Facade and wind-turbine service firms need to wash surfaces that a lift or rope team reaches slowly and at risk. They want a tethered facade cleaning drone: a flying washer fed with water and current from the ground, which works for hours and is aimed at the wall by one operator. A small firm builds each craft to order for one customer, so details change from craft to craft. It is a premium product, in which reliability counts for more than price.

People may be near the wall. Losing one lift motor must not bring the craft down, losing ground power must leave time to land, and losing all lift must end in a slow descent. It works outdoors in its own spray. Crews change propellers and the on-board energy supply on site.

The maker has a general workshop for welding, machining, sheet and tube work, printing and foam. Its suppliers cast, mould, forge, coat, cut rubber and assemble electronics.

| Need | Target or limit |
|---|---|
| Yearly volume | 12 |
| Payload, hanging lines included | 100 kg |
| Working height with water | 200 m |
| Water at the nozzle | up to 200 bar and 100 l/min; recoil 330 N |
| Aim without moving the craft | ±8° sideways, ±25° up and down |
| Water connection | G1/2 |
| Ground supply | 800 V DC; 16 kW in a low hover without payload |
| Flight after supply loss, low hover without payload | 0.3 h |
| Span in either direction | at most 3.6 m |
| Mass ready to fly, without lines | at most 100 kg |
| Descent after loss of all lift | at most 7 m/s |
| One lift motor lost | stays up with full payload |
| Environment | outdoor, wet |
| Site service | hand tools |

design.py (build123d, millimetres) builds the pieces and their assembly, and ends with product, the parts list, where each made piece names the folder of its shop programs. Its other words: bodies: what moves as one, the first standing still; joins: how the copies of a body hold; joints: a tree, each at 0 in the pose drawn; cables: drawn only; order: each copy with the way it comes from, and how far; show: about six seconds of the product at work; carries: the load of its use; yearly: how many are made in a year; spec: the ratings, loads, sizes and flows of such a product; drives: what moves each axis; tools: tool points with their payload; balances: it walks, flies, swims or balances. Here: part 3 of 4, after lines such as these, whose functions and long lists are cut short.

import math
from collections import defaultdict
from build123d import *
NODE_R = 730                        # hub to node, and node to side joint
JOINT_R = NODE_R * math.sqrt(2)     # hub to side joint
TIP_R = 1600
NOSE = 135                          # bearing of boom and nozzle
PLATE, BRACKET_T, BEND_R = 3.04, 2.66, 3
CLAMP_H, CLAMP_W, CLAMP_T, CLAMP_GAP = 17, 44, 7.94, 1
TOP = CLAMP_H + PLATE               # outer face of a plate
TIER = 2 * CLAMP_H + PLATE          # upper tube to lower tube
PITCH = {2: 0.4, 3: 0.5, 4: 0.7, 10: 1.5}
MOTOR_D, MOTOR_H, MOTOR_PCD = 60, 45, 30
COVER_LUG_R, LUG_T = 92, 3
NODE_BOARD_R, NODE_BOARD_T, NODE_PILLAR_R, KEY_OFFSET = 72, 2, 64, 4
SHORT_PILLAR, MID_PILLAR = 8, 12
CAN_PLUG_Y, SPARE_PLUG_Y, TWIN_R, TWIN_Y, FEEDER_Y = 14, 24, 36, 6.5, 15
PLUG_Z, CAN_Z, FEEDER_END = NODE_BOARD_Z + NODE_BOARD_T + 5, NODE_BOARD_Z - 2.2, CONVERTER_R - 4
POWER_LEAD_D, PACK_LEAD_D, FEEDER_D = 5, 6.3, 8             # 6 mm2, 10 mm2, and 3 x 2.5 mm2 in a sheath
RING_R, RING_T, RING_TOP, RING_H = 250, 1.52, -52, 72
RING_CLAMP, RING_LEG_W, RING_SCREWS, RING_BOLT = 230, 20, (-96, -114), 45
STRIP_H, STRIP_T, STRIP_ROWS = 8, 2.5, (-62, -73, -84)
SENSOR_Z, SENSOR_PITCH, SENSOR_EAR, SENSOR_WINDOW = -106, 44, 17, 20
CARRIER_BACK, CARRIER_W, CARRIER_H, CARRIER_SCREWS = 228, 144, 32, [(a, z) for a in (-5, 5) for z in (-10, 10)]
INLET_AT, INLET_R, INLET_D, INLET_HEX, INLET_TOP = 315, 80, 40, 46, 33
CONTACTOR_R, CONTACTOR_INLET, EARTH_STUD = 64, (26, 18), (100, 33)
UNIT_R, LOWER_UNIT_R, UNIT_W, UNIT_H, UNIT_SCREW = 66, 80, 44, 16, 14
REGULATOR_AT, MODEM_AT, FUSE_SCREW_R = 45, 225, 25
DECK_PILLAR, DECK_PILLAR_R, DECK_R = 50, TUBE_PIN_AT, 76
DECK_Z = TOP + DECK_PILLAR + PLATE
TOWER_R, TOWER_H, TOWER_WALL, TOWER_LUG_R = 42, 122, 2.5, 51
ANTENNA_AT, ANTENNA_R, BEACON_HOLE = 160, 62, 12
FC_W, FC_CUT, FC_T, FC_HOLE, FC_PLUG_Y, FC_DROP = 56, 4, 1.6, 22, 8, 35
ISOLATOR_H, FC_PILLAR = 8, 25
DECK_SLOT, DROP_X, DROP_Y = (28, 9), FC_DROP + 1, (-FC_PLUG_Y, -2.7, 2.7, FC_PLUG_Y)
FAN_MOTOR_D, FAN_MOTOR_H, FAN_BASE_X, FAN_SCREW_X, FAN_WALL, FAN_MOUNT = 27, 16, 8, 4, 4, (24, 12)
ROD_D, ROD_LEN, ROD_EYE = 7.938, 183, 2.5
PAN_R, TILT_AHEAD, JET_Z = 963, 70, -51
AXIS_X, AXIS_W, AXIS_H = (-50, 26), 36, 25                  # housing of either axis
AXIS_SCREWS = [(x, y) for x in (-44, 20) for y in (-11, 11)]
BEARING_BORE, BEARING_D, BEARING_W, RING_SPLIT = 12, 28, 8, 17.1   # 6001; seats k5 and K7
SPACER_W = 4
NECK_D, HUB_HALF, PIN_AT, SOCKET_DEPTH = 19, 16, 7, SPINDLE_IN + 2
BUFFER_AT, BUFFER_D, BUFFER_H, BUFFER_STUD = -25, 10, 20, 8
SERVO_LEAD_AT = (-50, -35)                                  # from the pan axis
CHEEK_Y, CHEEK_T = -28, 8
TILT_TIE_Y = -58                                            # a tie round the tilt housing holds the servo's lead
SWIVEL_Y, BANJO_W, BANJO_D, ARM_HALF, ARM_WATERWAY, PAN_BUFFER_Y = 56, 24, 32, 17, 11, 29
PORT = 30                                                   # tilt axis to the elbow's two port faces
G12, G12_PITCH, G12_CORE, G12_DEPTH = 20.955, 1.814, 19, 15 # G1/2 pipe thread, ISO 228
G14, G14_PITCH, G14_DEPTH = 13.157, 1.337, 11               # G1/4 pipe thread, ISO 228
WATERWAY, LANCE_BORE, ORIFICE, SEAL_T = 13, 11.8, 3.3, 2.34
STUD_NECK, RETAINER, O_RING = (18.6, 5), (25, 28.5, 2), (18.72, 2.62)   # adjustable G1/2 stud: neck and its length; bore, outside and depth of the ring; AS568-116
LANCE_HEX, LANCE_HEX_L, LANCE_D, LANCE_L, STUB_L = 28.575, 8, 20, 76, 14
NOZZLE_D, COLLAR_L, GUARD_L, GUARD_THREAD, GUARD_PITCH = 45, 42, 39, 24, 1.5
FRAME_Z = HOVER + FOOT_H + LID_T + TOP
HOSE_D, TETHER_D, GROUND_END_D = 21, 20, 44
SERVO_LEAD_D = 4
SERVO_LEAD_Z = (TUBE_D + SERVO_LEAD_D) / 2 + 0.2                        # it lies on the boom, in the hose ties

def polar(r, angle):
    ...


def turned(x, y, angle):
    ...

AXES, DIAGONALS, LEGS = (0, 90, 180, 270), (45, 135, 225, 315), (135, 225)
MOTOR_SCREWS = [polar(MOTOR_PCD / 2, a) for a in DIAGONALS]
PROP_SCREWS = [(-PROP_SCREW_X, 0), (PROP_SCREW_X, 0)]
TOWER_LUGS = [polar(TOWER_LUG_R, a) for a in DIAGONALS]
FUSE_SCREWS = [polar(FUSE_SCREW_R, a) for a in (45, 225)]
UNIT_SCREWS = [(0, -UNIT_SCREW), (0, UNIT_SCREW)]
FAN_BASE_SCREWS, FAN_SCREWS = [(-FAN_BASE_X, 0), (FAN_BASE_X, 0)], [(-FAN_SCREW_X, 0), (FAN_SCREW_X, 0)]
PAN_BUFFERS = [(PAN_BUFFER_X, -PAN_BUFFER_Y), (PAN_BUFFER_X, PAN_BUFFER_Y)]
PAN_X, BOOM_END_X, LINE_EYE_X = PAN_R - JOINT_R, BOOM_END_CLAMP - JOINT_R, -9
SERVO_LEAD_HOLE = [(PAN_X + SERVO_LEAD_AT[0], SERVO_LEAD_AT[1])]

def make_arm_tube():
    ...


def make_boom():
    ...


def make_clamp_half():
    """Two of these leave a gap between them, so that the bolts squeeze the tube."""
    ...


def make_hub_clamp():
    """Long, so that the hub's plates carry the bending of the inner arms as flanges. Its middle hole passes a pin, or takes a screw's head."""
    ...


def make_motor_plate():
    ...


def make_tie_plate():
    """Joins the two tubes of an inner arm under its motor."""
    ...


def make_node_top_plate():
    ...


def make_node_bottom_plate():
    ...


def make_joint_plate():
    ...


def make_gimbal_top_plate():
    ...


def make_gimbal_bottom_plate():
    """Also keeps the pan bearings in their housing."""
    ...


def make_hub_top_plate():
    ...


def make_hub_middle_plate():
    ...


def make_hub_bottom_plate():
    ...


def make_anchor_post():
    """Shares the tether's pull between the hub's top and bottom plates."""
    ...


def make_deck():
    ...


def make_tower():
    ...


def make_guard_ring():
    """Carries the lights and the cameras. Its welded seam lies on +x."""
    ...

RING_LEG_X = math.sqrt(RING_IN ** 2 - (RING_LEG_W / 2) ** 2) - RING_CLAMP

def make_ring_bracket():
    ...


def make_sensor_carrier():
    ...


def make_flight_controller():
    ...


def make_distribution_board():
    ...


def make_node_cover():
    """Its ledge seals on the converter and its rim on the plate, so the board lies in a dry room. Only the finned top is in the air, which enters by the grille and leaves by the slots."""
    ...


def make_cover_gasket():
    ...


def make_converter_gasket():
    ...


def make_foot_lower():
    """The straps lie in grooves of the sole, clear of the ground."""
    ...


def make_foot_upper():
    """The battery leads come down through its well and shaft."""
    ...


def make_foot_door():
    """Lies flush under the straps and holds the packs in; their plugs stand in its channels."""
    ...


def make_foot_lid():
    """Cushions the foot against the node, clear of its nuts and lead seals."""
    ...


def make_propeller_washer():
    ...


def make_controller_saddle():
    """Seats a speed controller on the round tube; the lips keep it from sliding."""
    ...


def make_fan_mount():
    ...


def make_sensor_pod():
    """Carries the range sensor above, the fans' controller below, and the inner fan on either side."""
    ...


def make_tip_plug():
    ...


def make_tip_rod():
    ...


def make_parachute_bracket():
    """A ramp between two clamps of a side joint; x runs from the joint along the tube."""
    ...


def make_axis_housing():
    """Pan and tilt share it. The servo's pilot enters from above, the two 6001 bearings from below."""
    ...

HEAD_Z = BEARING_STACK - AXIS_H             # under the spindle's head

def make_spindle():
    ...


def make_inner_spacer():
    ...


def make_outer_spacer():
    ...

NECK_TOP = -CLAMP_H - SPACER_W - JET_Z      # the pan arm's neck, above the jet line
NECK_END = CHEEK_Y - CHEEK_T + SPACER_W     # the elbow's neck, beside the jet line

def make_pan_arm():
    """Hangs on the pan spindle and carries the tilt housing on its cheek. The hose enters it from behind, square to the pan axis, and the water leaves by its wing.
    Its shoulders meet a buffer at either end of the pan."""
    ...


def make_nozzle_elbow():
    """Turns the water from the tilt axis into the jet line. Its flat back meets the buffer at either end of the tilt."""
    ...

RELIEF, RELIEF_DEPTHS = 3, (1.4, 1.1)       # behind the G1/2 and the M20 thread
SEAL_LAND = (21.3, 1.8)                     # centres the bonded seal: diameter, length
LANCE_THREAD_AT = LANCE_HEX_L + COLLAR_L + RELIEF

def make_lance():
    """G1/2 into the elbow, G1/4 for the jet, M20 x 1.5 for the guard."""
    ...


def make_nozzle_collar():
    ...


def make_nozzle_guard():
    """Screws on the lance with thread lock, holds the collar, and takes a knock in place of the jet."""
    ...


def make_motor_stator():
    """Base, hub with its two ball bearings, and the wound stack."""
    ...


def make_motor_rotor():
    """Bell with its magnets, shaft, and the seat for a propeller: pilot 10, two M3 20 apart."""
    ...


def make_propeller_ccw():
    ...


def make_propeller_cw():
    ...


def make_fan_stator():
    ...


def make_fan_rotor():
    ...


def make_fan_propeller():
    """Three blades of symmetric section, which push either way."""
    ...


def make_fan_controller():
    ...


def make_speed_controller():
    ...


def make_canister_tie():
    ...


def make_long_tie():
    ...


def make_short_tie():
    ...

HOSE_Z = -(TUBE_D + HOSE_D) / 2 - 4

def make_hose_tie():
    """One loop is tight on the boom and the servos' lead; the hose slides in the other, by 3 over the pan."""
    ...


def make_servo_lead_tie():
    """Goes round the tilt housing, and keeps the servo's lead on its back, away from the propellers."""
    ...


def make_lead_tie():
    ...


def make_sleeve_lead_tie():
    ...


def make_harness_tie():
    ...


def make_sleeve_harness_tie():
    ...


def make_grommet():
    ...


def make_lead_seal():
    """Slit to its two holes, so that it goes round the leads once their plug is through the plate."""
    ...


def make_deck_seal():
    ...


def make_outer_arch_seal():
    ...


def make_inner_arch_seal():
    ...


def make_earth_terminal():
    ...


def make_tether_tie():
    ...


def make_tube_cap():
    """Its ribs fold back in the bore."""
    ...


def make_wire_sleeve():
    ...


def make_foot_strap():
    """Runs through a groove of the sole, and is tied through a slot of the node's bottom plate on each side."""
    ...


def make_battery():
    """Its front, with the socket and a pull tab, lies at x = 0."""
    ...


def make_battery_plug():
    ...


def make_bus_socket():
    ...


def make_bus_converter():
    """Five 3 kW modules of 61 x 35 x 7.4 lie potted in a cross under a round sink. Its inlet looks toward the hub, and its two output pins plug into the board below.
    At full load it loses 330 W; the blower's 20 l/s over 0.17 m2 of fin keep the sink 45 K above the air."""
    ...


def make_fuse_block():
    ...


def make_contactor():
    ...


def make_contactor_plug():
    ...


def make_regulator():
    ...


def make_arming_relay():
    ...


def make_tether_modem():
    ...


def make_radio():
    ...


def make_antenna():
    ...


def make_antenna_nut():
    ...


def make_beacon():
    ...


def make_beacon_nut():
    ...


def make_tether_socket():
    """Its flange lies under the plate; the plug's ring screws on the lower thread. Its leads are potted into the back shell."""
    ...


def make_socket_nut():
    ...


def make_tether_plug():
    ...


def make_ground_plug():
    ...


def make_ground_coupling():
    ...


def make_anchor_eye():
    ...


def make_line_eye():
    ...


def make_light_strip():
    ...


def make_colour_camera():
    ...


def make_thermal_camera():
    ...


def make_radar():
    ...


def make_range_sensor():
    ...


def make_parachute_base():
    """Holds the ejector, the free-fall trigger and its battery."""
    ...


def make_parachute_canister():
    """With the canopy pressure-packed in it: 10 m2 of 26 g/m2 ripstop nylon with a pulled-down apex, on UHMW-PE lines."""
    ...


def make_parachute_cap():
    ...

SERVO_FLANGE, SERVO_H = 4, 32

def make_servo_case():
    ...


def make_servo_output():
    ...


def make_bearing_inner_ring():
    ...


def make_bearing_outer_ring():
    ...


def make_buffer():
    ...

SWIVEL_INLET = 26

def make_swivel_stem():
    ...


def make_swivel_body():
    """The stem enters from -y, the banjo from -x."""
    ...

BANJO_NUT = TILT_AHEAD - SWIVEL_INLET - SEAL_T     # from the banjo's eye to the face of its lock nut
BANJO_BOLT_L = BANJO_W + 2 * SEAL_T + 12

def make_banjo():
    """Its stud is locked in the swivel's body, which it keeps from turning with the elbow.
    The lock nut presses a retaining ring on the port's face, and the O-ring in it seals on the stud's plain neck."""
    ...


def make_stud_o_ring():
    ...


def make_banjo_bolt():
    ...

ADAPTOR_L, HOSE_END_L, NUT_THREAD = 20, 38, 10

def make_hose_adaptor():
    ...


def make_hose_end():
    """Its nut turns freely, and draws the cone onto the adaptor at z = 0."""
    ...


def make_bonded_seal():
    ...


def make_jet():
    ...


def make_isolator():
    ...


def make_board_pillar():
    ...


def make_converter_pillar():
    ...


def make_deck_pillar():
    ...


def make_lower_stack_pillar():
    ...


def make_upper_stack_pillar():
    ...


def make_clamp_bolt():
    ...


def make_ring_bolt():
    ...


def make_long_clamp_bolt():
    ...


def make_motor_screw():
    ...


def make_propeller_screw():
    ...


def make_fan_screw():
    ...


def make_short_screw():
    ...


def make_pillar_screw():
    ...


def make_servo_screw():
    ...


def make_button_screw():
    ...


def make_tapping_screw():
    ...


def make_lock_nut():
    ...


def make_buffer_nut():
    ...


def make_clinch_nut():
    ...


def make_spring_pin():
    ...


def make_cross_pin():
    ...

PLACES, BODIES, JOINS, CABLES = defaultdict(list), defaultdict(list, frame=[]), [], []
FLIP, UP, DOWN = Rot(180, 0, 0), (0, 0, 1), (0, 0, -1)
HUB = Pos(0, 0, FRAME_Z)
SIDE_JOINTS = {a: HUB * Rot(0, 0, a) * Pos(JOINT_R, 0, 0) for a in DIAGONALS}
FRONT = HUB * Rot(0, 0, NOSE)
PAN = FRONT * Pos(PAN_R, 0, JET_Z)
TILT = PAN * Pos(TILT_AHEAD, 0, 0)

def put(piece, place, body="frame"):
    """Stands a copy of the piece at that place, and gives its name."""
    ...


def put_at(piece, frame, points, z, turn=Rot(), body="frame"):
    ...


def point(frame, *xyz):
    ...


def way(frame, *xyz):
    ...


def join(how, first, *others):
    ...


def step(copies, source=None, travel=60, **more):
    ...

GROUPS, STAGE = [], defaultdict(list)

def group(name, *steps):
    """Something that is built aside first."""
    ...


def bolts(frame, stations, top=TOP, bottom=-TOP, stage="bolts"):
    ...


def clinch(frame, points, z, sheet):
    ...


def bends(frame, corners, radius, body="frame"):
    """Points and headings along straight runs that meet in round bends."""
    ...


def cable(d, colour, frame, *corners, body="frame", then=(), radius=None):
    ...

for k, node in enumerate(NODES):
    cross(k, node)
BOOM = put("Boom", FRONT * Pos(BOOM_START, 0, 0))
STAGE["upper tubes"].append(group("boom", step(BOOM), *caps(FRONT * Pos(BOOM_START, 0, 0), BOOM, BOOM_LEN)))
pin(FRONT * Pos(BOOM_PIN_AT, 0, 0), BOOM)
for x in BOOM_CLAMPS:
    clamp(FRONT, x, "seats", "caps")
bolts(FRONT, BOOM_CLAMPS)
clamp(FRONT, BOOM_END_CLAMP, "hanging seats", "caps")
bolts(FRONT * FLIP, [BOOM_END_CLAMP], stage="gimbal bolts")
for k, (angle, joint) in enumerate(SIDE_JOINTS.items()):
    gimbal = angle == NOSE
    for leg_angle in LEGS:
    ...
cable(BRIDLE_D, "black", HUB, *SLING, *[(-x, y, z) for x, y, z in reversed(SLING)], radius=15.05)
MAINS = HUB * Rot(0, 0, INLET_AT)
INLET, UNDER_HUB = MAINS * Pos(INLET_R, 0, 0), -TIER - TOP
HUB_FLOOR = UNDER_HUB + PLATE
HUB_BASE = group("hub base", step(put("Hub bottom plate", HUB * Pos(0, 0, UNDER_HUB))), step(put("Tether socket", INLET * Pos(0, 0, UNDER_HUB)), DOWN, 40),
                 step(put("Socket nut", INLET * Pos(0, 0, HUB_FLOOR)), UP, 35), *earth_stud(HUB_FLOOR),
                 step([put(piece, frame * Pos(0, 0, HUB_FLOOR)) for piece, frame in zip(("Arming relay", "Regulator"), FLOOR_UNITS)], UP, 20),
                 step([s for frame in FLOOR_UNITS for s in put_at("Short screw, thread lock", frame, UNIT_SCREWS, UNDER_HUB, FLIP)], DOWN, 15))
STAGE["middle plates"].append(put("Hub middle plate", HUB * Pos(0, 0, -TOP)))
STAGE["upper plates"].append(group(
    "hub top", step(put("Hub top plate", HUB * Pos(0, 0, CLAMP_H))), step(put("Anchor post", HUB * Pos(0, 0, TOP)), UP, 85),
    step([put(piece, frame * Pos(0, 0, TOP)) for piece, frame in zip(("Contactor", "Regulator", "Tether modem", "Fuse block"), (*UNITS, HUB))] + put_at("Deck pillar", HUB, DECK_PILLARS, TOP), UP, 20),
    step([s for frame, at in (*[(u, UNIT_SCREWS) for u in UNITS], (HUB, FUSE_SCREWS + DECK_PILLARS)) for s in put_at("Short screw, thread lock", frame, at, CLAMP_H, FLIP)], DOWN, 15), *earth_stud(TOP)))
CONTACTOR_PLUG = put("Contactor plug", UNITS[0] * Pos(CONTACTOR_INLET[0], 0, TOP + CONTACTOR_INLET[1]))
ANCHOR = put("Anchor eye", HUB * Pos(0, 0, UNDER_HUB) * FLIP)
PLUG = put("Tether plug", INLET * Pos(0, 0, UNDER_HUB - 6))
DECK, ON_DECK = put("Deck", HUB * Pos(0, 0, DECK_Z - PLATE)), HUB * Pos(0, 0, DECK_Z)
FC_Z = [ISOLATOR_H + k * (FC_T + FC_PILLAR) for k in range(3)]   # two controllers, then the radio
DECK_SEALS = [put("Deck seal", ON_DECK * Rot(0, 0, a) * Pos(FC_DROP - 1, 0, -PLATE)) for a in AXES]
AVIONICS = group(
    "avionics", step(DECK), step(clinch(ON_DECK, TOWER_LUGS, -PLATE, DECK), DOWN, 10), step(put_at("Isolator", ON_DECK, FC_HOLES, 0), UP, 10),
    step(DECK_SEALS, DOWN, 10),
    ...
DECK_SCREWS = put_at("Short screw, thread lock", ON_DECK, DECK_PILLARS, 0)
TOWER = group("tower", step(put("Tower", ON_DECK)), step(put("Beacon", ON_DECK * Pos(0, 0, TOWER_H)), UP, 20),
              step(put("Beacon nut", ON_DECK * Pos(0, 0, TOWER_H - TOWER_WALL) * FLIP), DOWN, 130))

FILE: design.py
STAGE["cover screws"] += put_at("Short screw, thread lock", ON_DECK, TOWER_LUGS, LUG_T)

# ---- Guard ring with lights and cameras
RING = put("Guard ring", HUB * Rot(0, 0, INLET_AT) * Pos(0, 0, RING_TOP))
STRIPS = [put("Light strip", HUB * Pos(0, 0, z)) for z in STRIP_ROWS]
join("glue", RING, *STRIPS)
EYES = FRONT * Pos(0, 0, SENSOR_Z)
SENSORS = [EYES * Pos(CARRIER_BACK, k * SENSOR_PITCH, 0) * Location(Plane.YZ) for k in (-1, 0, 1)]
CARRIER = group("sensor head", step(put("Sensor carrier", EYES)), step([put(piece, at) for piece, at in zip(("Colour camera", "Radar", "Thermal camera"), SENSORS)], way(FRONT, -1, 0, 0), 25),
                step([s for at in SENSORS for s in put_at("Tapping screw", at, [(-SENSOR_EAR, 0), (SENSOR_EAR, 0)], -2, FLIP)], way(FRONT, -1, 0, 0), 15))
RING_STEPS = [step(RING), step(STRIPS, in_place="wound"), step(CARRIER, way(FRONT, -1, 0, 0), 30)]
for angle, z in CARRIER_SCREWS:
    radial = EYES * Rot(0, 0, angle)
    RING_STEPS.append(step(put("Tapping screw", radial * Pos(RING_R, 0, z) * Rot(0, 90, 0)), way(radial, 1, 0, 0), 15))
GUARD, RING_FIXING = group("guard ring", *RING_STEPS), []
for angle in AXES:
    radial = HUB * Rot(0, 0, angle)
    STAGE["ring brackets"].append(put("Ring bracket", radial * Pos(RING_CLAMP, 0, -TIER - CLAMP_H)))
    bolts(radial, [RING_CLAMP], -TOP, -TIER - CLAMP_H - BRACKET_T, "ring bolts")
    RING_FIXING += [step([put("Button screw", radial * Pos(RING_R, 0, z) * Rot(0, 90, 0)) for z in RING_SCREWS], way(radial, 1, 0, 0), 20),
                    step([put("Lock nut", radial * Pos(RING_CLAMP + RING_LEG_X - BRACKET_T, 0, z) * Rot(0, -90, 0)) for z in RING_SCREWS], way(radial, -1, 0, 0), 15)]

# ---- Gimbal
def axis_unit(frame, name, fixed, moving, pin_angle):
    """Housing, bearings, spindle and servo of one axis; gives the group and the servo's two parts."""
    spindle, down = put("Spindle", frame * Rot(0, 0, pin_angle), moving), way(frame, *DOWN)
    housing, steps = put("Axis housing", frame, fixed), [step(spindle)]
    for z in (HEAD_Z - BEARING_W, -AXIS_H):
        rings = [put("Bearing inner ring", frame * Pos(0, 0, z), moving), put("Bearing outer ring", frame * Pos(0, 0, z), fixed)]
        join("press", rings[0], spindle)
        join("press", rings[1], housing)
        spacers = [put("Inner spacer", frame * Pos(0, 0, z - SPACER_W), moving)] + ([put("Outer spacer", frame * Pos(0, 0, z - SPACER_W), fixed)] if z > -AXIS_H else [])
        steps += [step(rings, down, 45), step(spacers, down, 45)]
    servo = [put("Servo case", frame, fixed), put("Servo output", frame, moving)]
    return group(name + " axis", *steps, step(housing, way(frame, *UP), 35), step(servo, way(frame, *UP), 15)), servo


NOSE_JOINT = SIDE_JOINTS[NOSE]
PAN_AXIS = FRONT * Pos(PAN_R, 0, AXIS_H - CLAMP_H)
TILT_AXIS = TILT * Pos(0, CHEEK_Y - CHEEK_T - AXIS_H, 0) * Rot(90, 0, 0)
PAN_UNIT, PAN_SERVO = axis_unit(PAN_AXIS, "pan", "frame", "pan arm", 90)
TILT_UNIT, TILT_SERVO = axis_unit(TILT_AXIS, "tilt", "pan arm", "nozzle", 90)
AHEAD, BEHIND, NEAR, FAR = (way(FRONT, *v) for v in ((1, 0, 0), (-1, 0, 0), (0, 1, 0), (0, -1, 0)))

GIMBAL_TOP, GIMBAL_BOTTOM = put("Gimbal top plate", NOSE_JOINT * Pos(0, 0, CLAMP_H)), put("Gimbal bottom plate", NOSE_JOINT * Pos(0, 0, -TOP))
STAGE["upper plates"].append(group("gimbal top", step(GIMBAL_TOP), step(clinch(NOSE_JOINT, [(LINE_EYE_X, 0)], CLAMP_H, GIMBAL_TOP), DOWN, 10),
                                   step(put("Line eye", NOSE_JOINT * Pos(LINE_EYE_X, 0, TOP)), UP, 15), step(put_at("Grommet", NOSE_JOINT, SERVO_LEAD_HOLE, CLAMP_H), UP, 10)))
STAGE["lower plates"].append(group(
    "gimbal bottom", step(GIMBAL_BOTTOM), step(put_at("Grommet", NOSE_JOINT, SERVO_LEAD_HOLE, -TOP), UP, 10),
    step(clinch(FRONT * Pos(PAN_R, 0, 0), AXIS_SCREWS, -TOP, GIMBAL_BOTTOM), DOWN, 10), step(PAN_UNIT, UP, 35),
    step(put_at("Servo screw, thread lock", PAN_AXIS, AXIS_SCREWS, SERVO_FLANGE), UP, 45),
    step(put_at("Buffer", FRONT * Pos(PAN_R, 0, 0), PAN_BUFFERS, -TOP, FLIP), DOWN, 15), step(put_at("Buffer nut", FRONT * Pos(PAN_R, 0, 0), PAN_BUFFERS, -CLAMP_H), UP, 10)))

PAN_ARM, ELBOW = put("Pan arm", PAN, "pan arm"), put("Nozzle elbow", TILT, "nozzle")
PAN_PIN = put("Cross pin", PAN * Pos(0, -10, NECK_TOP - PIN_AT) * Rot(-90, 0, 0), "pan arm")
TILT_PIN = put("Cross pin", TILT * Pos(0, NECK_END + PIN_AT, -10), "nozzle")
join("press", PAN_PIN, PAN_ARM, "Spindle-1")
join("press", TILT_PIN, ELBOW, "Spindle-2")
OUTLET, FEED = TILT * Pos(PORT, 0, 0) * Rot(0, 90, 0), TILT * Pos(0, PORT, 0) * Rot(-90, 0, 0)
MUZZLE, SWIVEL = OUTLET * Pos(0, 0, SEAL_T), TILT * Pos(0, SWIVEL_Y, 0)
SWIVEL_PORT, HOSE_PORT = SWIVEL * Pos(-SWIVEL_INLET, 0, 0) * Rot(0, -90, 0), PAN * Pos(-PORT, 0, 0) * Rot(0, -90, 0)
BANJO, HOSE_START = PAN * Pos(0, SWIVEL_Y, 0) * Rot(-90, 0, 0), SEAL_T + ADAPTOR_L + HOSE_END_L
JET = put("Jet", MUZZLE * Pos(0, 0, LANCE_L), "nozzle")
NOZZLE = group(
    "nozzle", step(ELBOW), step(put("Bonded seal", OUTLET, "nozzle"), AHEAD, 10), step(put("Lance", MUZZLE, "nozzle"), AHEAD, 20), step(JET, AHEAD, 15),
    step(put("Nozzle collar", MUZZLE * Pos(0, 0, LANCE_HEX_L), "nozzle"), AHEAD, 90), step(put("Nozzle guard", MUZZLE * Pos(0, 0, LANCE_HEX_L + COLLAR_L), "nozzle"), AHEAD, 45),
    step(put("Bonded seal", FEED, "nozzle"), NEAR, 10), step([put("Swivel stem", FEED * Pos(0, 0, SEAL_T), "nozzle"), put("Swivel body", SWIVEL, "pan arm")], NEAR, 20),
    step(group("banjo", step(put("Banjo", BANJO, "pan arm")), step(put("Stud O-ring", SWIVEL_PORT * Pos(0, 0, RETAINER[2] / 2), "pan arm"), AHEAD, 20)), BEHIND, 20))
GIMBAL = group(
    "gimbal", step(PAN_ARM), step(put("Buffer", TILT * Pos(BUFFER_AT, CHEEK_Y, 0) * Rot(-90, 0, 0), "pan arm"), NEAR, 15), step(TILT_UNIT, FAR, 30),
    step(put_at("Servo screw, thread lock", TILT_AXIS, AXIS_SCREWS, SERVO_FLANGE, body="pan arm"), FAR, 45),
    step(put("Bonded seal", BANJO * Pos(0, 0, -BANJO_W / 2 - SEAL_T), "pan arm"), NEAR, 10), step(NOZZLE, NEAR, 30), step(TILT_PIN, UP, 30),
    step(put("Bonded seal", BANJO * Pos(0, 0, BANJO_W / 2), "pan arm"), NEAR, 10), step(put("Banjo bolt", BANJO * Pos(0, 0, BANJO_W / 2 + SEAL_T), "pan arm"), NEAR, 45),
    step(put("Bonded seal", HOSE_PORT, "pan arm"), BEHIND, 10), step(put("Hose adaptor", HOSE_PORT * Pos(0, 0, SEAL_T), "pan arm"), BEHIND, 20))
HOSE_END = put("Hose end", HOSE_PORT * Pos(0, 0, SEAL_T + ADAPTOR_L), "pan arm")
HOSE_TIES = put_at("Hose tie", FRONT, [(x, 0) for x in (300, 470, 640)], 0)
join("tie", BOOM, *HOSE_TIES)
SERVO_TIE = put("Servo lead tie", TILT * Pos(sum(AXIS_X) / 2, TILT_TIE_Y, 0) * Rot(0, 0, 90), "pan arm")
join("tie", SERVO_TIE, "Axis housing-2")

# ---- Rails and signals
# 800 V DC, 75 A: tether -> plug and socket -> contactor -> fuse block (4 x 25 A) -> one feeder a node -> bus converter.
#   The tether's earth core goes to a stud on the hub's top and bottom plates, and each feeder takes earth on to its converter.
#   The ground supply makes up the tether's drop, so that 800 V stand at the socket.
# 50 V, 300 A a node: bus converter -> distribution board -> a 100 A fuse and two M4 terminals for each speed controller (36 A when it hovers
#   with the full load, 68 A at peak) -> three phases to its motor. Motors are sensorless and have no brake. One 20 A outlet feeds the fans' controller (14 A at full thrust).
#   Each winding's thermistor -> a twin lead -> its speed controller -> CAN.
#   The bus takes no energy back, so all controllers are set to stop regenerating at 53 V, and the air slows the propellers.
# 44.4 V, 74 A a pack with the full load, 135 A at peak: battery -> QS8 plug and 10 mm2 leads -> its own switch on the board -> the 50 V bus.
#   The switch is on while the ARM line is high, and an ideal diode follows it: no current goes into a pack, and it takes the bus over without a gap. Packs are charged on the ground, to 49 V.
# 50 V, 5 A: aux outlets of nodes 1 and 2 -> upper regulator, of nodes 3 and 4 -> lower regulator. They give
# 12 V, 10 A, from the upper one: servos (each with its own absolute encoder), cameras, radar, light strips and modem, and
# 5 V, 4 A, from each: one inlet of either flight controller and of the arming relay. The controllers pass it on to radio and beacon, and through
#   a resettable fuse and the CAN trunks to the range sensors.
# ARM, 5 V: latching arming relay -> one lead a node -> the sixteen battery switches. The ground station sets the relay over the tether's pilot cores.
# The stop button on the ground halts the pump, opens the contactor and resets the relay: all drives are then dead, whatever the controllers do.
#   The land switch beside it opens only the contactor, and the craft comes down on its batteries, as it does when the tether parts.
# Two CAN buses, shared by both flight controllers: one trunk a node -> distribution board -> speed controllers, fans' controller and range sensor, parachute trigger.
# Serial ports: first controller -> tether modem -> servos, cameras and radar; second controller -> radio.
# Plugs at a flight controller: 5 V inlets Pico-Lock 2-pole, CAN trunks JST-GH 4-pole, link between the controllers GH 5-pole, serial port GH 6-pole.
FC_PLUG_Z = [DECK_Z + z + FC_T + 2.2 for z in FC_Z]
FUSED_Z, FLOOR_Z, BETWEEN = TOP + 23, HUB_FLOOR + 8, -TIER / 2    # heights of the leads at the fuse block, at the lower units, and between the two tubes of an arm


def on_hub(r, y, bearing, z):
    return (*turned(r, y, bearing), z)


def round_hub(*bearings):
    return [on_hub(140 if a in AXES else 170, 0, a, BETWEEN) for a in bearings]


def from_floor(bearing, y):
    """The first corners of a lead from a unit on the bottom plate."""
    return [on_hub(r, y, bearing, FLOOR_Z) for r in (LOWER_UNIT_R + UNIT_W / 2, 128)]


def to_controller(level, bearing):
    """The last corners of a 5 V lead, up through the deck to a flight controller."""
    y, z = DROP_Y[2 - level], FC_PLUG_Z[level]
    return [on_hub(*corner[:2], bearing, corner[2]) for corner in ((DROP_X, y, 61), (DROP_X, y, z), (FC_W / 2, FC_PLUG_Y, z))]


for k, angle in enumerate(AXES):
    radial, side = HUB * Rot(0, 0, angle), (-1) ** k
    cable(FEEDER_D, "black", radial, (26, FEEDER_Y, FUSED_Z), (112, FEEDER_Y, FUSED_Z), (170, 28, -4), (NODE_R - 170, 28, -4), (NODE_R - 112, FEEDER_Y, PLUG_Z), (NODE_R - FEEDER_END, FEEDER_Y, PLUG_Z))
    cable(2.5, "black", radial, (FC_W / 2, -FC_PLUG_Y, FC_PLUG_Z[0]), (DROP_X, -FC_PLUG_Y, FC_PLUG_Z[0]), (DROP_X, -FC_PLUG_Y, 64), (86, -FC_PLUG_Y, 64), (122, -22, 28), (170, -27, -4),
          (NODE_R - 160, -27, -4), (NODE_R - 118, -SPARE_PLUG_Y, CAN_Z), (NODE_R - NODE_BOARD_R, -SPARE_PLUG_Y, CAN_Z), radius=7.8)
    regulator = [on_hub(UNIT_R + r, -side * 14, side * 45, TOP + 8) for r in (UNIT_W / 2, 56)] if k < 2 else from_floor(side * 45, -side * 14)
    across = [(150, 40, BETWEEN), (165, -24.5, BETWEEN)] if side > 0 else [(150, -40, -9.5)]
    cable(4, "red", radial, *regulator, *across, (200, -24.5, -9.5), (NODE_R - 165, -24.5, -9.5), (NODE_R - 135, -17, 12), (NODE_R - 118, -TWIN_Y, CAN_Z), (NODE_R - TWIN_R - 14, -TWIN_Y, CAN_Z), (NODE_R - TWIN_R, 0, CAN_Z))
    along = [(155, 35, BETWEEN), (200, 23.4, 8.5), (NODE_R - 160, 23.4, 8.5), (NODE_R - 130, 20, 14), (NODE_R - 118, CAN_PLUG_Y, CAN_Z), (NODE_R - NODE_BOARD_R, CAN_PLUG_Y, CAN_Z)]
    cable(2, "yellow", HUB, *from_floor(REGULATOR_AT, (-3, 3, 6, -6)[k]), *round_hub(*((), (90,), (90, 135, 180), (0, 315))[k]), *[on_hub(x, y, angle, z) for x, y, z in along])  # ARM
SHELL_R, PLUG_END, LOOP_R = INLET_D / 2 - 2, CONTACTOR_R + CONTACTOR_INLET[0] + 18, 145
for d, colour, y in ((7, "red", 8), (7, "black", -8), (2.5, "black", 0)):  # power and the coil's pilot pair, round the plates' edge to a plug that is put in last
    z = TOP + CONTACTOR_INLET[1]
    cable(d, colour, MAINS, (INLET_R + math.sqrt(SHELL_R ** 2 - y ** 2), y, -35), (LOOP_R, y, -35), (LOOP_R, y, z), (PLUG_END, y, z), radius=24)
    if y:
        cable(d, colour, MAINS, (CONTACTOR_R - 19.3, y / 2, TOP + 26), (29.6, y / 2, TOP + 26))
for z0, z1 in ((-28, HUB_FLOOR + 2.6), (-36, TOP + 2.6)):
    (x, y), start = EARTH_STUD, polar(SHELL_R, 55)
    cable(4, "green", MAINS, (INLET_R + start[0], start[1], z0), (x + 40, 20, z0), (x + 40, y, z1), (x + 14, y, z1), radius=12.2)
cable(3, "black", HUB, *[on_hub(*corner[:2], INLET_AT, corner[2]) for corner in ((INLET_R + 10, -15, -30), (135, -25, -30), (135, -25, TOP + 9))],
      *[on_hub(UNIT_R, y, MODEM_AT, TOP + 9) for y in (60, UNIT_W / 2)])  # command line
cable(2.5, "black", HUB, on_hub(INLET_R + 4.7, 17.4, INLET_AT, -42), on_hub(125, 48, INLET_AT, -42), *round_hub(0), *reversed(from_floor(REGULATOR_AT, -12)))  # the relay's pilot cores
cable(2.5, "red", HUB, *[on_hub(r, 12, REGULATOR_AT, TOP + 4) for r in (UNIT_R + UNIT_W / 2, 128)], *reversed(from_floor(REGULATOR_AT, 12)))  # 5 V to the relay, from either regulator
cable(2.5, "red", HUB, *from_floor(MODEM_AT, -8), *round_hub(180, 135, 90), *reversed(from_floor(REGULATOR_AT, 17)))
for level in (0, 1):  # 5 V to each flight controller, from either regulator
    cable(2.5, "red", HUB, *[(40 + 4 * level, 40, z) for z in (TOP + UNIT_H, 61 - 3 * level)], *to_controller(level, 0), radius=7.8)
    cable(2.5, "red", HUB, *from_floor(MODEM_AT, -4 * level), *round_hub(180), *[(-118, 52 + 4 * level, z) for z in (BETWEEN, 61)], *to_controller(level, 90), radius=7.8)
for angle, low, high in ((180, 0, 1), (270, 1, 2)):  # controller to controller, and on to the radio
    cable(2.5, "black", HUB * Rot(0, 0, angle), (FC_W / 2, FC_PLUG_Y, FC_PLUG_Z[low]), (DROP_X, FC_PLUG_Y, FC_PLUG_Z[low]), (DROP_X, FC_PLUG_Y, FC_PLUG_Z[high] + 6 * low), (FC_W / 2 - 5 * low, FC_PLUG_Y, FC_PLUG_Z[high] + 6 * low), radius=7.8)
cable(2.5, "black", HUB * Rot(0, 0, 270), (FC_W / 2, FC_PLUG_Y, FC_PLUG_Z[0]), (DROP_X, FC_PLUG_Y, FC_PLUG_Z[0]), (DROP_X, FC_PLUG_Y, 61), (42, -42, 61), (42, -42, TOP + UNIT_H), radius=7.8)
cable(2, "black", ON_DECK * Pos(0, 0, FC_Z[2] + 18), (12, -18, 0), (12, -18, 9), (12, 20, 10), (-22, 20, 12), (-22, -20, 14), (22, -20, 16), (22, 0, 18), (0, 0, 20),
      (0, 0, TOWER_H - FC_Z[2] - 28))  # with slack to lift the tower off
cable(2, "black", HUB * Rot(0, 0, 180), (17, DROP_Y[2], FC_PLUG_Z[2] + 8), (DROP_X, DROP_Y[2], FC_PLUG_Z[2] + 8), (DROP_X, DROP_Y[2], 52), (*polar(ANTENNA_R, ANTENNA_AT - 180), 52), (*polar(ANTENNA_R, ANTENNA_AT - 180), DECK_Z - 10), radius=6.5)
cable(4, "red", HUB, (*polar(UNIT_R + UNIT_W / 2, REGULATOR_AT), TOP + 9), (*polar(112, REGULATOR_AT), TOP + 9), (0, 122, TOP + 9), (-86, 86, TOP + 9), (-122, 0, TOP + 9),
      (*polar(112, MODEM_AT), TOP + 9), (*polar(UNIT_R + UNIT_W / 2, MODEM_AT), TOP + 9))
for k, depth in zip((-1, 0, 1), (28, 22, 32)):  # modem to cameras and radar
    cable(3, "black", FRONT, (-UNIT_W / 2 + 44, 60 + 6 * k, TOP + 9), (128, 60 + 6 * k, TOP + 9), (140, 60 + 6 * k, -70), (165, k * SENSOR_PITCH, SENSOR_Z), (CARRIER_BACK - depth, k * SENSOR_PITCH, SENSOR_Z))
for k, z in enumerate(STRIP_ROWS):  # regulator to the light strips, over the ring's rim
    cable(2.5, "red", HUB * Rot(0, 0, REGULATOR_AT), (UNIT_R + UNIT_W / 2, 5 * k - 5, TOP + 4), (125, 5 * k - 5, TOP + 4), (235, 5 * k - 5, -41), (RING_R + 18, 5 * k - 5, -41), (RING_R + 18, 5 * k - 5, z + 4), (RING_R + STRIP_T, 5 * k - 5, z + 4), radius=8)
cable(SERVO_LEAD_D, "black", FRONT, (22, 78, TOP + 9), (125, 78, TOP + 9), (280, 0, SERVO_LEAD_Z), (840, 0, SERVO_LEAD_Z), (875, 0, 30), (PAN_R - 39, 0, 30))
x, y = SERVO_LEAD_AT
back = TILT_AHEAD + AXIS_X[0] - 1.7     # the lead lies on the back of the tilt housing
cable(3, "black", PAN, (x + 16, -14, 86), (x, y, 86), (x, y, 16),
      then=bends(PAN, [(back - 14, TILT_TIE_Y + 12, 0), (back, TILT_TIE_Y + 12, 0), (back, -78, 0), (TILT_AHEAD - 39, -78, 0)], 12, "pan arm"))

# ---- Tether, hose and the line round the tips
DROP = [(-50, 0, -480), (-75, 0, -1000), (-120, 0, -1550), (-125, 0, -2000), (-125, 0, GROUND_END_D / 2 - FRAME_Z)]
GROUND = (DROP[-1][0], 300, DROP[-1][2])
CABLES.append({"d": HOSE_D, "finish": "black rubber", "through":
               bends(HUB, [GROUND, *reversed(DROP), (-40, 0, -230), (*polar(120, NOSE), -105), (*polar(190, NOSE), HOSE_Z), (*polar(650, NOSE), HOSE_Z)], 110)
               + [["pan arm", point(HOSE_PORT, 0, 0, HOSE_START), AHEAD]]})
BESIDE = (HOSE_D + TETHER_D) / 2 + 2
cable(TETHER_D, "dark red", HUB, (*polar(INLET_R, INLET_AT), UNDER_HUB - 76), (*polar(INLET_R, INLET_AT), -200), (-42 + BESIDE, 0, -340),
      *[(x + BESIDE + slack, y, z) for (x, y, z), slack in zip(DROP, (0, 0, 40, 0, 50 - BESIDE))], (GROUND[0] + 50, *GROUND[1:]), radius=110)
GROUND_ENDS = [put(piece, HUB * Pos(GROUND[0] + x, *GROUND[1:]) * Rot(-90, 0, 0)) for piece, x in (("Ground coupling", 0), ("Ground plug", 50))]
cable(8, "black", HUB, (0, 0, UNDER_HUB - 36), (-42 + BESIDE, 0, -340))  # the tether's strength member
HITCH_R = HOSE_D / 2 + 2
HITCH = [(-42.4 + x, y, -278 - 1.1 * k) for k in range(14) for x, y in [turned(HITCH_R, -HITCH_R, -90 * k)]]
cable(4, "grey", HUB, (0, 0, UNDER_HUB - 36), (-4, -HITCH_R, -270), *HITCH[1:], radius=HITCH_R - 0.3)  # a hitch hangs the hose on the eye, and not on the gimbal
TETHER_TIES = [put("Tether tie", HUB * Pos(x + BESIDE / 2, y, z) * Location(Plane((0, 0, 0), (0, 0, 1), (0, 1, 0)))) for x, y, z in (DROP[0], DROP[1], DROP[3])]
for k, angle in enumerate(AXES):
    over = [(*polar(JOINT_R + LINE_EYE_X, 45), TOP + 7.3)] if angle + 45 == NOSE else []  # lifted clear of the nozzle
    cable(1.5, "white", HUB * Rot(0, 0, angle), (TIP_R, ROD_D / 2, 0), *over, (ROD_D / 2, TIP_R, 0))

if __name__ == "__main__":
    def copies(name, maker):
        piece = maker()
        return [place * piece for place in PLACES[name]]

    assembly = Compound(children=[
        *copies("Arm tube", make_arm_tube),  # Arm tube
        *copies("Boom", make_boom),  # Boom
        *copies("Clamp half", make_clamp_half),  # Clamp half
        *copies("Hub clamp", make_hub_clamp),  # Hub clamp
        *copies("Motor plate", make_motor_plate),  # Motor plate
        *copies("Tie plate", make_tie_plate),  # Tie plate
        *copies("Node top plate", make_node_top_plate),  # Node top plate
        *copies("Node bottom plate", make_node_bottom_plate),  # Node bottom plate
        *copies("Joint plate", make_joint_plate),  # Joint plate
        *copies("Gimbal top plate", make_gimbal_top_plate),  # Gimbal top plate
        *copies("Gimbal bottom plate", make_gimbal_bottom_plate),  # Gimbal bottom plate
        *copies("Hub top plate", make_hub_top_plate),  # Hub top plate
        *copies("Hub middle plate", make_hub_middle_plate),  # Hub middle plate
        *copies("Hub bottom plate", make_hub_bottom_plate),  # Hub bottom plate
        *copies("Anchor post", make_anchor_post),  # Anchor post
        *copies("Deck", make_deck),  # Deck
        *copies("Tower", make_tower),  # Tower
        *copies("Guard ring", make_guard_ring),  # Guard ring
        *copies("Ring bracket", make_ring_bracket),  # Ring bracket
        *copies("Sensor carrier", make_sensor_carrier),  # Sensor carrier
        *copies("Flight controller", make_flight_controller),  # Flight controller
        *copies("Distribution board", make_distribution_board),  # Distribution board
        *copies("Node cover", make_node_cover),  # Node cover
        *copies("Cover gasket", make_cover_gasket),  # Cover gasket
        *copies("Converter gasket", make_converter_gasket),  # Converter gasket
        *copies("Foot lower", make_foot_lower),  # Foot lower
        *copies("Foot upper", make_foot_upper),  # Foot upper
        *copies("Foot door", make_foot_door),  # Foot door
        *copies("Foot lid", make_foot_lid),  # Foot lid
        *copies("Propeller washer", make_propeller_washer),  # Propeller washer
        *copies("Controller saddle", make_controller_saddle),  # Controller saddle
        *copies("Sensor pod", make_sensor_pod),  # Sensor pod
        *copies("Fan mount", make_fan_mount),  # Fan mount
        *copies("Tip plug", make_tip_plug),  # Tip plug
        *copies("Tip rod", make_tip_rod),  # Tip rod
        *copies("Parachute bracket", make_parachute_bracket),  # Parachute bracket
        *copies("Axis housing", make_axis_housing),  # Axis housing
        *copies("Spindle", make_spindle),  # Spindle
        *copies("Inner spacer", make_inner_spacer),  # Inner spacer
        *copies("Outer spacer", make_outer_spacer),  # Outer spacer
        *copies("Pan arm", make_pan_arm),  # Pan arm
        *copies("Nozzle elbow", make_nozzle_elbow),  # Nozzle elbow
        *copies("Lance", make_lance),  # Lance
        *copies("Nozzle collar", make_nozzle_collar),  # Nozzle collar
        *copies("Nozzle guard", make_nozzle_guard),  # Nozzle guard
        *copies("Motor stator", make_motor_stator),  # Motor stator
        *copies("Motor rotor", make_motor_rotor),  # Motor rotor
        *copies("Propeller CCW", make_propeller_ccw),  # Propeller CCW
        *copies("Propeller CW", make_propeller_cw),  # Propeller CW
        *copies("Speed controller", make_speed_controller),  # Speed controller
        *copies("Fan stator", make_fan_stator),  # Fan stator
        *copies("Fan rotor", make_fan_rotor),  # Fan rotor
        *copies("Fan propeller", make_fan_propeller),  # Fan propeller
        *copies("Fan controller", make_fan_controller),  # Fan controller
        *copies("Battery", make_battery),  # Battery
        *copies("Bus converter", make_bus_converter),  # Bus converter
        *copies("Fuse block", make_fuse_block),  # Fuse block
        *copies("Contactor", make_contactor),  # Contactor
        *copies("Contactor plug", make_contactor_plug),  # Contactor plug
        *copies("Arming relay", make_arming_relay),  # Arming relay
        *copies("Regulator", make_regulator),  # Regulator
        *copies("Tether modem", make_tether_modem),  # Tether modem
        *copies("Radio", make_radio),  # Radio
        *copies("Antenna", make_antenna),  # Antenna
        *copies("Antenna nut", make_antenna_nut),  # Antenna nut
        *copies("Beacon", make_beacon),  # Beacon
        *copies("Beacon nut", make_beacon_nut),  # Beacon nut
        *copies("Tether socket", make_tether_socket),  # Tether socket
        *copies("Socket nut", make_socket_nut),  # Socket nut
        *copies("Tether plug", make_tether_plug),  # Tether plug
        *copies("Ground plug", make_ground_plug),  # Ground plug
        *copies("Ground coupling", make_ground_coupling),  # Ground coupling
        *copies("Anchor eye", make_anchor_eye),  # Anchor eye
        *copies("Line eye", make_line_eye),  # Line eye
        *copies("Light strip", make_light_strip),  # Light strip
        *copies("Colour camera", make_colour_camera),  # Colour camera
        *copies("Thermal camera", make_thermal_camera),  # Thermal camera
        *copies("Radar", make_radar),  # Radar
        *copies("Range sensor", make_range_sensor),  # Range sensor
        *copies("Parachute base", make_parachute_base),  # Parachute base
        *copies("Parachute canister", make_parachute_canister),  # Parachute canister
        *copies("Parachute cap", make_parachute_cap),  # Parachute cap
        *copies("Servo case", make_servo_case),  # Servo case
        *copies("Servo output", make_servo_output),  # Servo output
        *copies("Bearing inner ring", make_bearing_inner_ring),  # Bearing inner ring
        *copies("Bearing outer ring", make_bearing_outer_ring),  # Bearing outer ring
        *copies("Buffer", make_buffer),  # Buffer
        *copies("Swivel stem", make_swivel_stem),  # Swivel stem
        *copies("Swivel body", make_swivel_body),  # Swivel body
        *copies("Banjo", make_banjo),  # Banjo
        *copies("Stud O-ring", make_stud_o_ring),  # Stud O-ring
        *copies("Banjo bolt", make_banjo_bolt),  # Banjo bolt
        *copies("Hose adaptor", make_hose_adaptor),  # Hose adaptor
        *copies("Hose end", make_hose_end),  # Hose end
        *copies("Bonded seal", make_bonded_seal),  # Bonded seal
        *copies("Jet", make_jet),  # Jet
        *copies("Battery plug", make_battery_plug),  # Battery plug
        *copies("Bus socket", make_bus_socket),  # Bus socket
        *copies("Earth terminal", make_earth_terminal),  # Earth terminal
        *copies("Grommet", make_grommet),  # Grommet
        *copies("Lead seal", make_lead_seal),  # Lead seal
        *copies("Deck seal", make_deck_seal),  # Deck seal
        *copies("Outer arch seal", make_outer_arch_seal),  # Outer arch seal
        *copies("Inner arch seal", make_inner_arch_seal),  # Inner arch seal
        *copies("Lead tie", make_lead_tie),  # Lead tie
        *copies("Harness tie", make_harness_tie),  # Harness tie
        *copies("Sleeve lead tie", make_sleeve_lead_tie),  # Sleeve lead tie
        *copies("Sleeve harness tie", make_sleeve_harness_tie),  # Sleeve harness tie

        *copies("Canister tie", make_canister_tie),  # Canister tie
        *copies("Tube cap", make_tube_cap),  # Tube cap
        *copies("Wire sleeve", make_wire_sleeve),  # Wire sleeve
        *copies("Long tie", make_long_tie),  # Long tie
        *copies("Short tie", make_short_tie),  # Short tie
        *copies("Hose tie", make_hose_tie),  # Hose tie
        *copies("Servo lead tie", make_servo_lead_tie),  # Servo lead tie
        *copies("Tether tie", make_tether_tie),  # Tether tie
        *copies("Foot strap", make_foot_strap),  # Foot strap
        *copies("Isolator", make_isolator),  # Isolator
        *copies("Board pillar", make_board_pillar),  # Board pillar
        *copies("Converter pillar", make_converter_pillar),  # Converter pillar
        *copies("Deck pillar", make_deck_pillar),  # Deck pillar
        *copies("Lower stack pillar", make_lower_stack_pillar),  # Lower stack pillar
        *copies("Upper stack pillar", make_upper_stack_pillar),  # Upper stack pillar
        *copies("Clamp bolt", make_clamp_bolt),  # Clamp bolt
        *copies("Ring bolt", make_ring_bolt),  # Ring bolt
        *copies("Long clamp bolt", make_long_clamp_bolt),  # Long clamp bolt
        *copies("Motor screw, thread lock", make_motor_screw),  # Motor screw, thread lock
        *copies("Propeller screw, thread lock", make_propeller_screw),  # Propeller screw, thread lock
        *copies("Converter screw, thread lock", make_propeller_screw),  # Converter screw, thread lock
        *copies("Fan screw, thread lock", make_fan_screw),  # Fan screw, thread lock
        *copies("Pillar screw, thread lock", make_pillar_screw),  # Pillar screw, thread lock
        *copies("Short screw, thread lock", make_short_screw),  # Short screw, thread lock
        *copies("Servo screw, thread lock", make_servo_screw),  # Servo screw, thread lock
        *copies("Button screw", make_button_screw),  # Button screw
        *copies("Tapping screw", make_tapping_screw),  # Tapping screw
        *copies("Lock nut", make_lock_nut),  # Lock nut
        *copies("Buffer nut", make_buffer_nut),  # Buffer nut
        *copies("Clinch nut", make_clinch_nut),  # Clinch nut
        *copies("Spring pin", make_spring_pin),  # Spring pin
        *copies("Cross pin", make_cross_pin),  # Cross pin
    ])


def made(folder, material, finish, **more):
    return {"folder": folder, "material": material, "finish": finish, **more}


def bought(name, finish, grams, material="aluminium", **more):
    return {"bought": name, "finish": finish, "grams": grams, "material": material, **more}


def standard(name):
    return {"bought": name, "material": "stainless steel A2", "finish": "stainless steel"}


def thread(male, d, z0, z1, at=((0, 0),), pitch=None):
    return [{"male": male, "d": d, "pitch": pitch or PITCH[d], "from": [x, y, z0], "to": [x, y, z1]} for x, y in at]


def pipe_thread(male, start, end):
    return [{"male": male, "d": G12, "pitch": G12_PITCH, "from": list(start), "to": list(end)}]


ALU, SOFT_ALU, BLACK, SILVER = "aluminium 6061-T6", "aluminium 5052-H32", "#1b1b1d anodised aluminium", "aluminium"
MOTOR = "brushless outrunner motor 50 V 3400 W, 260 rpm/V, stator 52 x 22, 24 slots, two sealed ball bearings, temperature sensor"
FAN_MOTOR = "brushless outrunner motor 50 V 500 W, 900 rpm/V, stator 22 x 5, two sealed ball bearings"
SERVO = "sealed servo 12 V 30 W, 280:1 gearbox, 9.5 N m, with absolute encoder and CAN"
SWIVEL_UNIT = "high-pressure elbow swivel G1/2, 250 bar, stainless, sealed"
CHUTE = "ballistic parachute for 30 kg at 6 m/s, ultralight canopy of 10 m2 pressure-packed to 0.7 l, with free-fall trigger and its own battery"

product = {
    "name": "Tethered facade cleaning drone",
    "yearly": 12,
    "pieces": {
        "Arm tube": made("arm_tube", "aluminium 7075-T6", "#b3202a anodised aluminium"),
        "Boom": made("boom", ALU, BLACK),
        "Clamp half": made("clamp_half", ALU, SILVER),
        "Hub clamp": made("hub_clamp", ALU, SILVER),
        "Motor plate": made("motor_plate", ALU, BLACK),
        "Tie plate": made("tie_plate", ALU, BLACK),
        "Node top plate": made("node_top_plate", ALU, BLACK),
        "Node bottom plate": made("node_bottom_plate", ALU, BLACK),
        "Joint plate": made("joint_plate", ALU, SILVER),
        "Gimbal top plate": made("gimbal_top_plate", ALU, SILVER),
        "Gimbal bottom plate": made("gimbal_bottom_plate", ALU, SILVER),
        "Hub top plate": made("hub_top_plate", ALU, SILVER),
        "Hub middle plate": made("hub_middle_plate", ALU, SILVER),
        "Hub bottom plate": made("hub_bottom_plate", ALU, SILVER),
        "Anchor post": made("anchor_post", "stainless steel 303", "stainless steel"),
        "Deck": made("deck", ALU, SILVER),
        "Tower": made("tower", "PA12", "black plastic"),
        "Guard ring": made("guard_ring", SOFT_ALU, "#63656a anodised aluminium"),
        "Ring bracket": made("ring_bracket", SOFT_ALU, BLACK),
        "Sensor carrier": made("sensor_carrier", "PA12", "black plastic"),
        "Flight controller": made("flight_controller", "FR4", "green plastic"),
        "Distribution board": made("distribution_board", "FR4", "green plastic"),
        "Node cover": made("node_cover", "PA12", "black plastic"),
        "Cover gasket": made("cover_gasket", "foam", "black rubber"),
        "Converter gasket": made("converter_gasket", "foam", "black rubber"),
        "Foot lower": made("foot_lower", "foam", "white plastic"),
        "Foot upper": made("foot_upper", "foam", "white plastic"),
        "Foot door": made("foot_door", "foam", "white plastic"),
        "Foot lid": made("foot_lid", "foam", "black plastic"),
        "Propeller washer": made("propeller_washer", ALU, BLACK),
        "Controller saddle": made("controller_saddle", "PA12", "black plastic"),
        "Sensor pod": made("sensor_pod", "PA12", "black plastic"),
        "Fan mount": made("fan_mount", "PA12", "black plastic"),
        "Tip plug": made("tip_plug", ALU, SILVER),
        "Tip rod": made("tip_rod", "aluminium 7075-T6", SILVER),
        "Parachute bracket": made("parachute_bracket", SOFT_ALU, SILVER),
        "Axis housing": made("axis_housing", ALU, BLACK),
        "Spindle": made("spindle", "stainless steel 303", "stainless steel"),
        "Inner spacer": made("inner_spacer", "stainless steel 303", "stainless steel"),
        "Outer spacer": made("outer_spacer", "stainless steel 303", "stainless steel"),
        "Pan arm": made("pan_arm", ALU, BLACK),
        "Nozzle elbow": made("nozzle_elbow", "stainless steel 316", "stainless steel"),
        "Lance": made("lance", "stainless steel 316", "stainless steel", threads=thread(True, G12, -STUB_L, -RELIEF - SEAL_LAND[1], pitch=G12_PITCH) + thread(True, LANCE_D, LANCE_THREAD_AT, LANCE_L, pitch=GUARD_PITCH)),
        "Nozzle collar": made("nozzle_collar", ALU, "#b3202a anodised aluminium"),
        "Nozzle guard": made("nozzle_guard", ALU, BLACK, threads=thread(False, LANCE_D, 0, GUARD_THREAD, pitch=GUARD_PITCH)),
        "Motor stator": bought(MOTOR, BLACK, 290, threads=thread(False, 4, 0, 8, MOTOR_SCREWS)),
        "Motor rotor": bought(MOTOR, BLACK, 160, threads=thread(False, 3, MOTOR_H, MOTOR_H - 8, PROP_SCREWS)),
        "Propeller CCW": bought("carbon propeller 18 x 8 inch, anticlockwise", "black plastic", 55, "carbon fibre"),
        "Propeller CW": bought("carbon propeller 18 x 8 inch, clockwise", "black plastic", 55, "carbon fibre"),
        "Speed controller": bought("potted brushless speed controller 60 V 100 A with CAN, thermistor input and regeneration limit, on a heat sink, leads with M4 lugs", BLACK, 130),
        "Fan stator": bought(FAN_MOTOR, BLACK, 18, threads=thread(False, 2, 0, 5, FAN_BASE_SCREWS)),
        "Fan rotor": bought(FAN_MOTOR, BLACK, 12, threads=thread(False, 2, FAN_MOTOR_H, FAN_MOTOR_H - 4, FAN_SCREWS)),
        "Fan propeller": bought("reversible three-blade propeller 4 x 3 inch, glass-filled nylon, two-screw hub", "black plastic", 3, "PA6-GF30"),
        "Fan controller": bought("potted twin reversing speed controller 60 V 2 x 15 A, with regeneration limit and CAN in and out", BLACK, 25),
        "Battery": bought("lithium polymer battery 12S 44.4 V 8 Ah 25 C with protection board, 200 A fuse and thermistor, sealed, QS8, pull tab", "dark grey plastic", 2060, "plastic"),
        "Battery plug": bought("right-angle anti-spark plug QS8, 110 A, 180 A for a minute, on 10 mm2 silicone leads", "black plastic", 25, "PA6"),
        "Bus socket": bought("high-current socket for a 10 mm pin, 350 A, with solder tail", "brass", 9, "brass"),
        "Earth terminal": bought("toothed ring terminal M4 for 6 mm2", "stainless steel", 2, "tinned copper"),
        "Grommet": bought("grommet, bore 13, for a hole of 20 in 3 mm plate", "black rubber", 1.5, "rubber EPDM"),
        "Lead seal": bought("slit sealing grommet for two 6.3 leads, for a hole of 32 in 3 mm plate", "black rubber", 5, "rubber EPDM"),
        "Deck seal": bought("slit sealing grommet for four 2.5 leads, for a slot 28 x 9", "black rubber", 1, "rubber EPDM"),
        "Outer arch seal": bought("slit cable entry seal 60 x 19, for eight leads", "black rubber", 8, "rubber EPDM"),
        "Inner arch seal": bought("slit cable entry seal 60 x 19, for seven leads", "black rubber", 8, "rubber EPDM"),
        "Bus converter": bought("potted isolated bus converter 800 V to 50 V, 15000 W, with heat sink, sealed fan and thermal cut-out", BLACK, 1600),
        "Fuse block": bought("sealed four-way fuse block 1000 V DC, 4 x 25 A, with surge filter", "black plastic", 220, "PBT-GF30 V0", threads=thread(False, 3, 0, 7, FUSE_SCREWS)),
        "Contactor": bought("sealed contactor 1000 V DC 100 A with precharge", "light grey plastic", 190, "PBT-GF30 V0", threads=thread(False, 3, 0, 7, UNIT_SCREWS)),
        "Contactor plug": bought("sealed latching plug 1000 V 100 A with pilot pins", "orange plastic", 35, "PBT-GF30 V0"),
        "Arming relay": bought("potted latching safety relay, two contacts 5 V 1 A, with dual supply inlet", "yellow plastic", 45, "PBT-GF30 V0", threads=thread(False, 3, 0, 7, UNIT_SCREWS)),
        "Regulator": bought("potted dual-input regulator 50 V to 12 V 10 A and 5 V 4 A", "brass", 90, threads=thread(False, 3, 0, 7, UNIT_SCREWS)),
        "Tether modem": bought("sealed tether modem with CAN and video switch, 12 V 4 W", SILVER, 70, threads=thread(False, 3, 0, 7, UNIT_SCREWS)),
        "Radio": bought("telemetry radio 868 MHz, 5 V 1 W, with SMA lead", SILVER, 45),
        "Antenna": bought("whip antenna 868 MHz, SMA bulkhead", "black plastic", 15, "plastic", threads=thread(True, 6.35, -10, 0, pitch=0.706)),
        "Antenna nut": bought("SMA nut 1/4-36", "stainless steel", 0.5, "stainless steel", threads=thread(False, 6.35, 0, 2.5, pitch=0.706)),
        "Beacon": bought("LED beacon 5 V 1 W, M12 panel mount", "red plastic", 15, "PC", threads=thread(True, BEACON_HOLE, -10, 0, pitch=1)),
        "Beacon nut": bought("panel nut M12 x 1", "black plastic", 1, "PA6", threads=thread(False, BEACON_HOLE, 0, 4, pitch=1)),
        "Tether socket": bought("keyed panel socket 1000 V 100 A with earth, pilot and data pins, M40, potted back shell with leads", BLACK, 130, threads=thread(True, INLET_D, 0, 12, pitch=1.5) + thread(True, INLET_D, -18, -4, pitch=1.5)),
        "Socket nut": bought("lock nut M40 x 1.5", SILVER, 9, threads=thread(False, INLET_D, 0, 6, pitch=1.5)),
        "Tether plug": bought("keyed cable plug 1000 V 100 A with screw ring and cable clamp", BLACK, 190, threads=thread(False, INLET_D, -12, 0, pitch=1.5)),
        "Ground plug": bought("keyed cable plug 1000 V 100 A with pilot pins, for the generator and its stop button", "red plastic", 200, "PA6"),
        "Ground coupling": bought("quick coupling for 13 mm hose, 250 bar, for the pump", "stainless steel", 300, "stainless steel"),
        "Anchor eye": bought("eye bolt DIN 580 M10, set with thread lock", "stainless steel", 100, "stainless steel", threads=thread(True, 10, -17, 0)),
        "Line eye": bought("eye bolt M3, set with thread lock", "stainless steel", 3, "stainless steel", threads=thread(True, 3, -6, 0)),
        "Light strip": bought("self-adhesive LED strip 12 V 7 W, sleeved", "white plastic", 45, "silicone"),
        "Colour camera": bought("sealed colour camera 12 V 2 W", "black plastic", 45),
        "Thermal camera": bought("sealed thermal camera 12 V 2 W", "dark grey plastic", 55),
        "Radar": bought("obstacle radar 77 GHz, 12 V 2 W", "light grey plastic", 40, "PBT"),
        "Range sensor": bought("laser range sensor M12, beam 2 degrees, 5 V 0.3 W, with CAN", "stainless steel", 25, "stainless steel"),
        "Parachute base": bought(CHUTE, "#a0303a anodised aluminium", 330),
        "Parachute canister": bought(CHUTE, SILVER, 840),
        "Parachute cap": bought(CHUTE, "yellow plastic", 25, "PP"),
        "Servo case": bought(SERVO, BLACK, 170),
        "Servo output": bought(SERVO, "stainless steel", 10, "stainless steel"),
        "Bearing inner ring": standard("BEARING 6001"),
        "Bearing outer ring": standard("BEARING 6001"),
        "Buffer": bought("steel stop pin 10 x 20 with urethane sleeve and M4 stud, set with thread lock", "black rubber", 8, "stainless steel", threads=thread(True, 4, -BUFFER_STUD, 0)),
        "Swivel stem": bought(SWIVEL_UNIT, "stainless steel", 60, "stainless steel", threads=thread(True, G12, -STUB_L, 0, pitch=G12_PITCH)),
        "Swivel body": bought(SWIVEL_UNIT, "blackened steel", 280, "stainless steel", threads=pipe_thread(False, (-SWIVEL_INLET, 0, 0), (G12_DEPTH - SWIVEL_INLET, 0, 0))),
        "Banjo": bought("banjo G1/2 with adjustable stud, lock nut and retaining ring for an ISO 1179 port, 250 bar", "stainless steel", 170, "stainless steel", threads=pipe_thread(True, (BANJO_NUT + STUD_NECK[1], 0, 0), (BANJO_NUT + STUB_L, 0, 0))),
        "Stud O-ring": bought("O-ring 18.72 x 2.62, NBR 90 Shore A", "black rubber", 0.5, "rubber NBR"),
        "Banjo bolt": bought("banjo bolt G1/2, 250 bar", "stainless steel", 100, "stainless steel", threads=thread(True, G12, -BANJO_BOLT_L, STUB_L - BANJO_BOLT_L, pitch=G12_PITCH)),
        "Hose adaptor": bought("adaptor G1/2 to G1/2 with 60 degree cone, 250 bar", "stainless steel", 70, "stainless steel", threads=thread(True, G12, -STUB_L, 0, pitch=G12_PITCH) + thread(True, G12, 8, ADAPTOR_L, pitch=G12_PITCH)),
        "Hose end": bought("swaged hose end with swivel nut G1/2 for 13 mm hose, 250 bar", "stainless steel", 120, "stainless steel", threads=thread(False, G12, -NUT_THREAD, 0, pitch=G12_PITCH)),
        "Bonded seal": bought("bonded seal G1/2, stainless ring with NBR lip", "stainless steel", 4, "stainless steel"),
        "Jet": bought("solid-stream jet 1/4 inch, orifice 3.3, 275 bar, with thread sealant", "stainless steel", 16, "stainless steel", threads=thread(True, G14, -9, 0, pitch=G14_PITCH)),
        "Tube cap": bought("ribbed insert for 1 inch tube", "black plastic", 2, "TPE"),
        "Wire sleeve": bought("adhesive-lined heat-shrink sleeve 32/16", "black plastic", 13, "polyolefin", flexible=True),
        "Long tie": bought("cable tie 4.8 x 250", "black plastic", 1.5, "PA6", flexible=True),
        "Short tie": bought("cable tie 4.8 x 200", "black plastic", 1.2, "PA6", flexible=True),
        "Hose tie": bought("double-loop cable tie 7.6 x 300", "black plastic", 3, "PA6", flexible=True),
        "Servo lead tie": bought("cable tie 4.8 x 300", "black plastic", 1.8, "PA6", flexible=True),
        "Lead tie": bought("cable tie 4.8 x 160", "black plastic", 1, "PA6", flexible=True),
        "Harness tie": bought("cable tie 4.8 x 200", "black plastic", 1.2, "PA6", flexible=True),
        "Sleeve lead tie": bought("cable tie 4.8 x 160", "black plastic", 1, "PA6", flexible=True),
        "Sleeve harness tie": bought("cable tie 4.8 x 200", "black plastic", 1.2, "PA6", flexible=True),
        "Canister tie": bought("cable tie 4.8 x 370", "black plastic", 2.2, "PA6", flexible=True),
        "Tether tie": bought("cable tie 7.6 x 150", "light grey plastic", 2, "PA6", flexible=True),
        "Foot strap": bought("releasable strap 8 x 1100", "white plastic", 14, "PA6", flexible=True),
        "Isolator": bought("rubber isolator 8 x 8, M3 stud and socket", "black rubber", 2, "silicone", threads=thread(False, 3, 0, 5.5) + thread(True, 3, ISOLATOR_H, ISOLATOR_H + 6)),
        **{name: bought(f"hexagon pillar M3 x {h}, " + ("male-female" if stud else "female"), "stainless steel", round(h * 0.16, 1), "stainless steel",
                        threads=(thread(True, 3, -6, 0) + thread(False, 3, h, h - 7)) if stud else thread(False, 3, 0, h))
           for name, h, stud in (("Board pillar", SHORT_PILLAR, False), ("Converter pillar", MID_PILLAR, True), ("Deck pillar", DECK_PILLAR, False),
                                 ("Lower stack pillar", FC_PILLAR, False), ("Upper stack pillar", FC_PILLAR, True))},
        "Clamp bolt": standard("ISO4762 M4x50"),
        "Ring bolt": standard("ISO4762 M4x45"),
        "Long clamp bolt": standard("ISO4762 M4x85"),
        "Motor screw, thread lock": standard("ISO4762 M4x10"),
        "Propeller screw, thread lock": standard("ISO4762 M3x20"),
        "Converter screw, thread lock": standard("ISO4762 M3x20"),
        "Fan screw, thread lock": standard("ISO4762 M2x8"),
        "Pillar screw, thread lock": standard("ISO4762 M3x6"),
        "Short screw, thread lock": standard("ISO4762 M3x8"),
        "Servo screw, thread lock": standard("ISO4762 M3x35"),
        "Button screw": standard("ISO7380 M4x12"),
        "Tapping screw": standard("TAPPING 2.9x9.5"),
        "Lock nut": standard("ISO10511 M4"),
        "Buffer nut": standard("ISO4032 M4"),
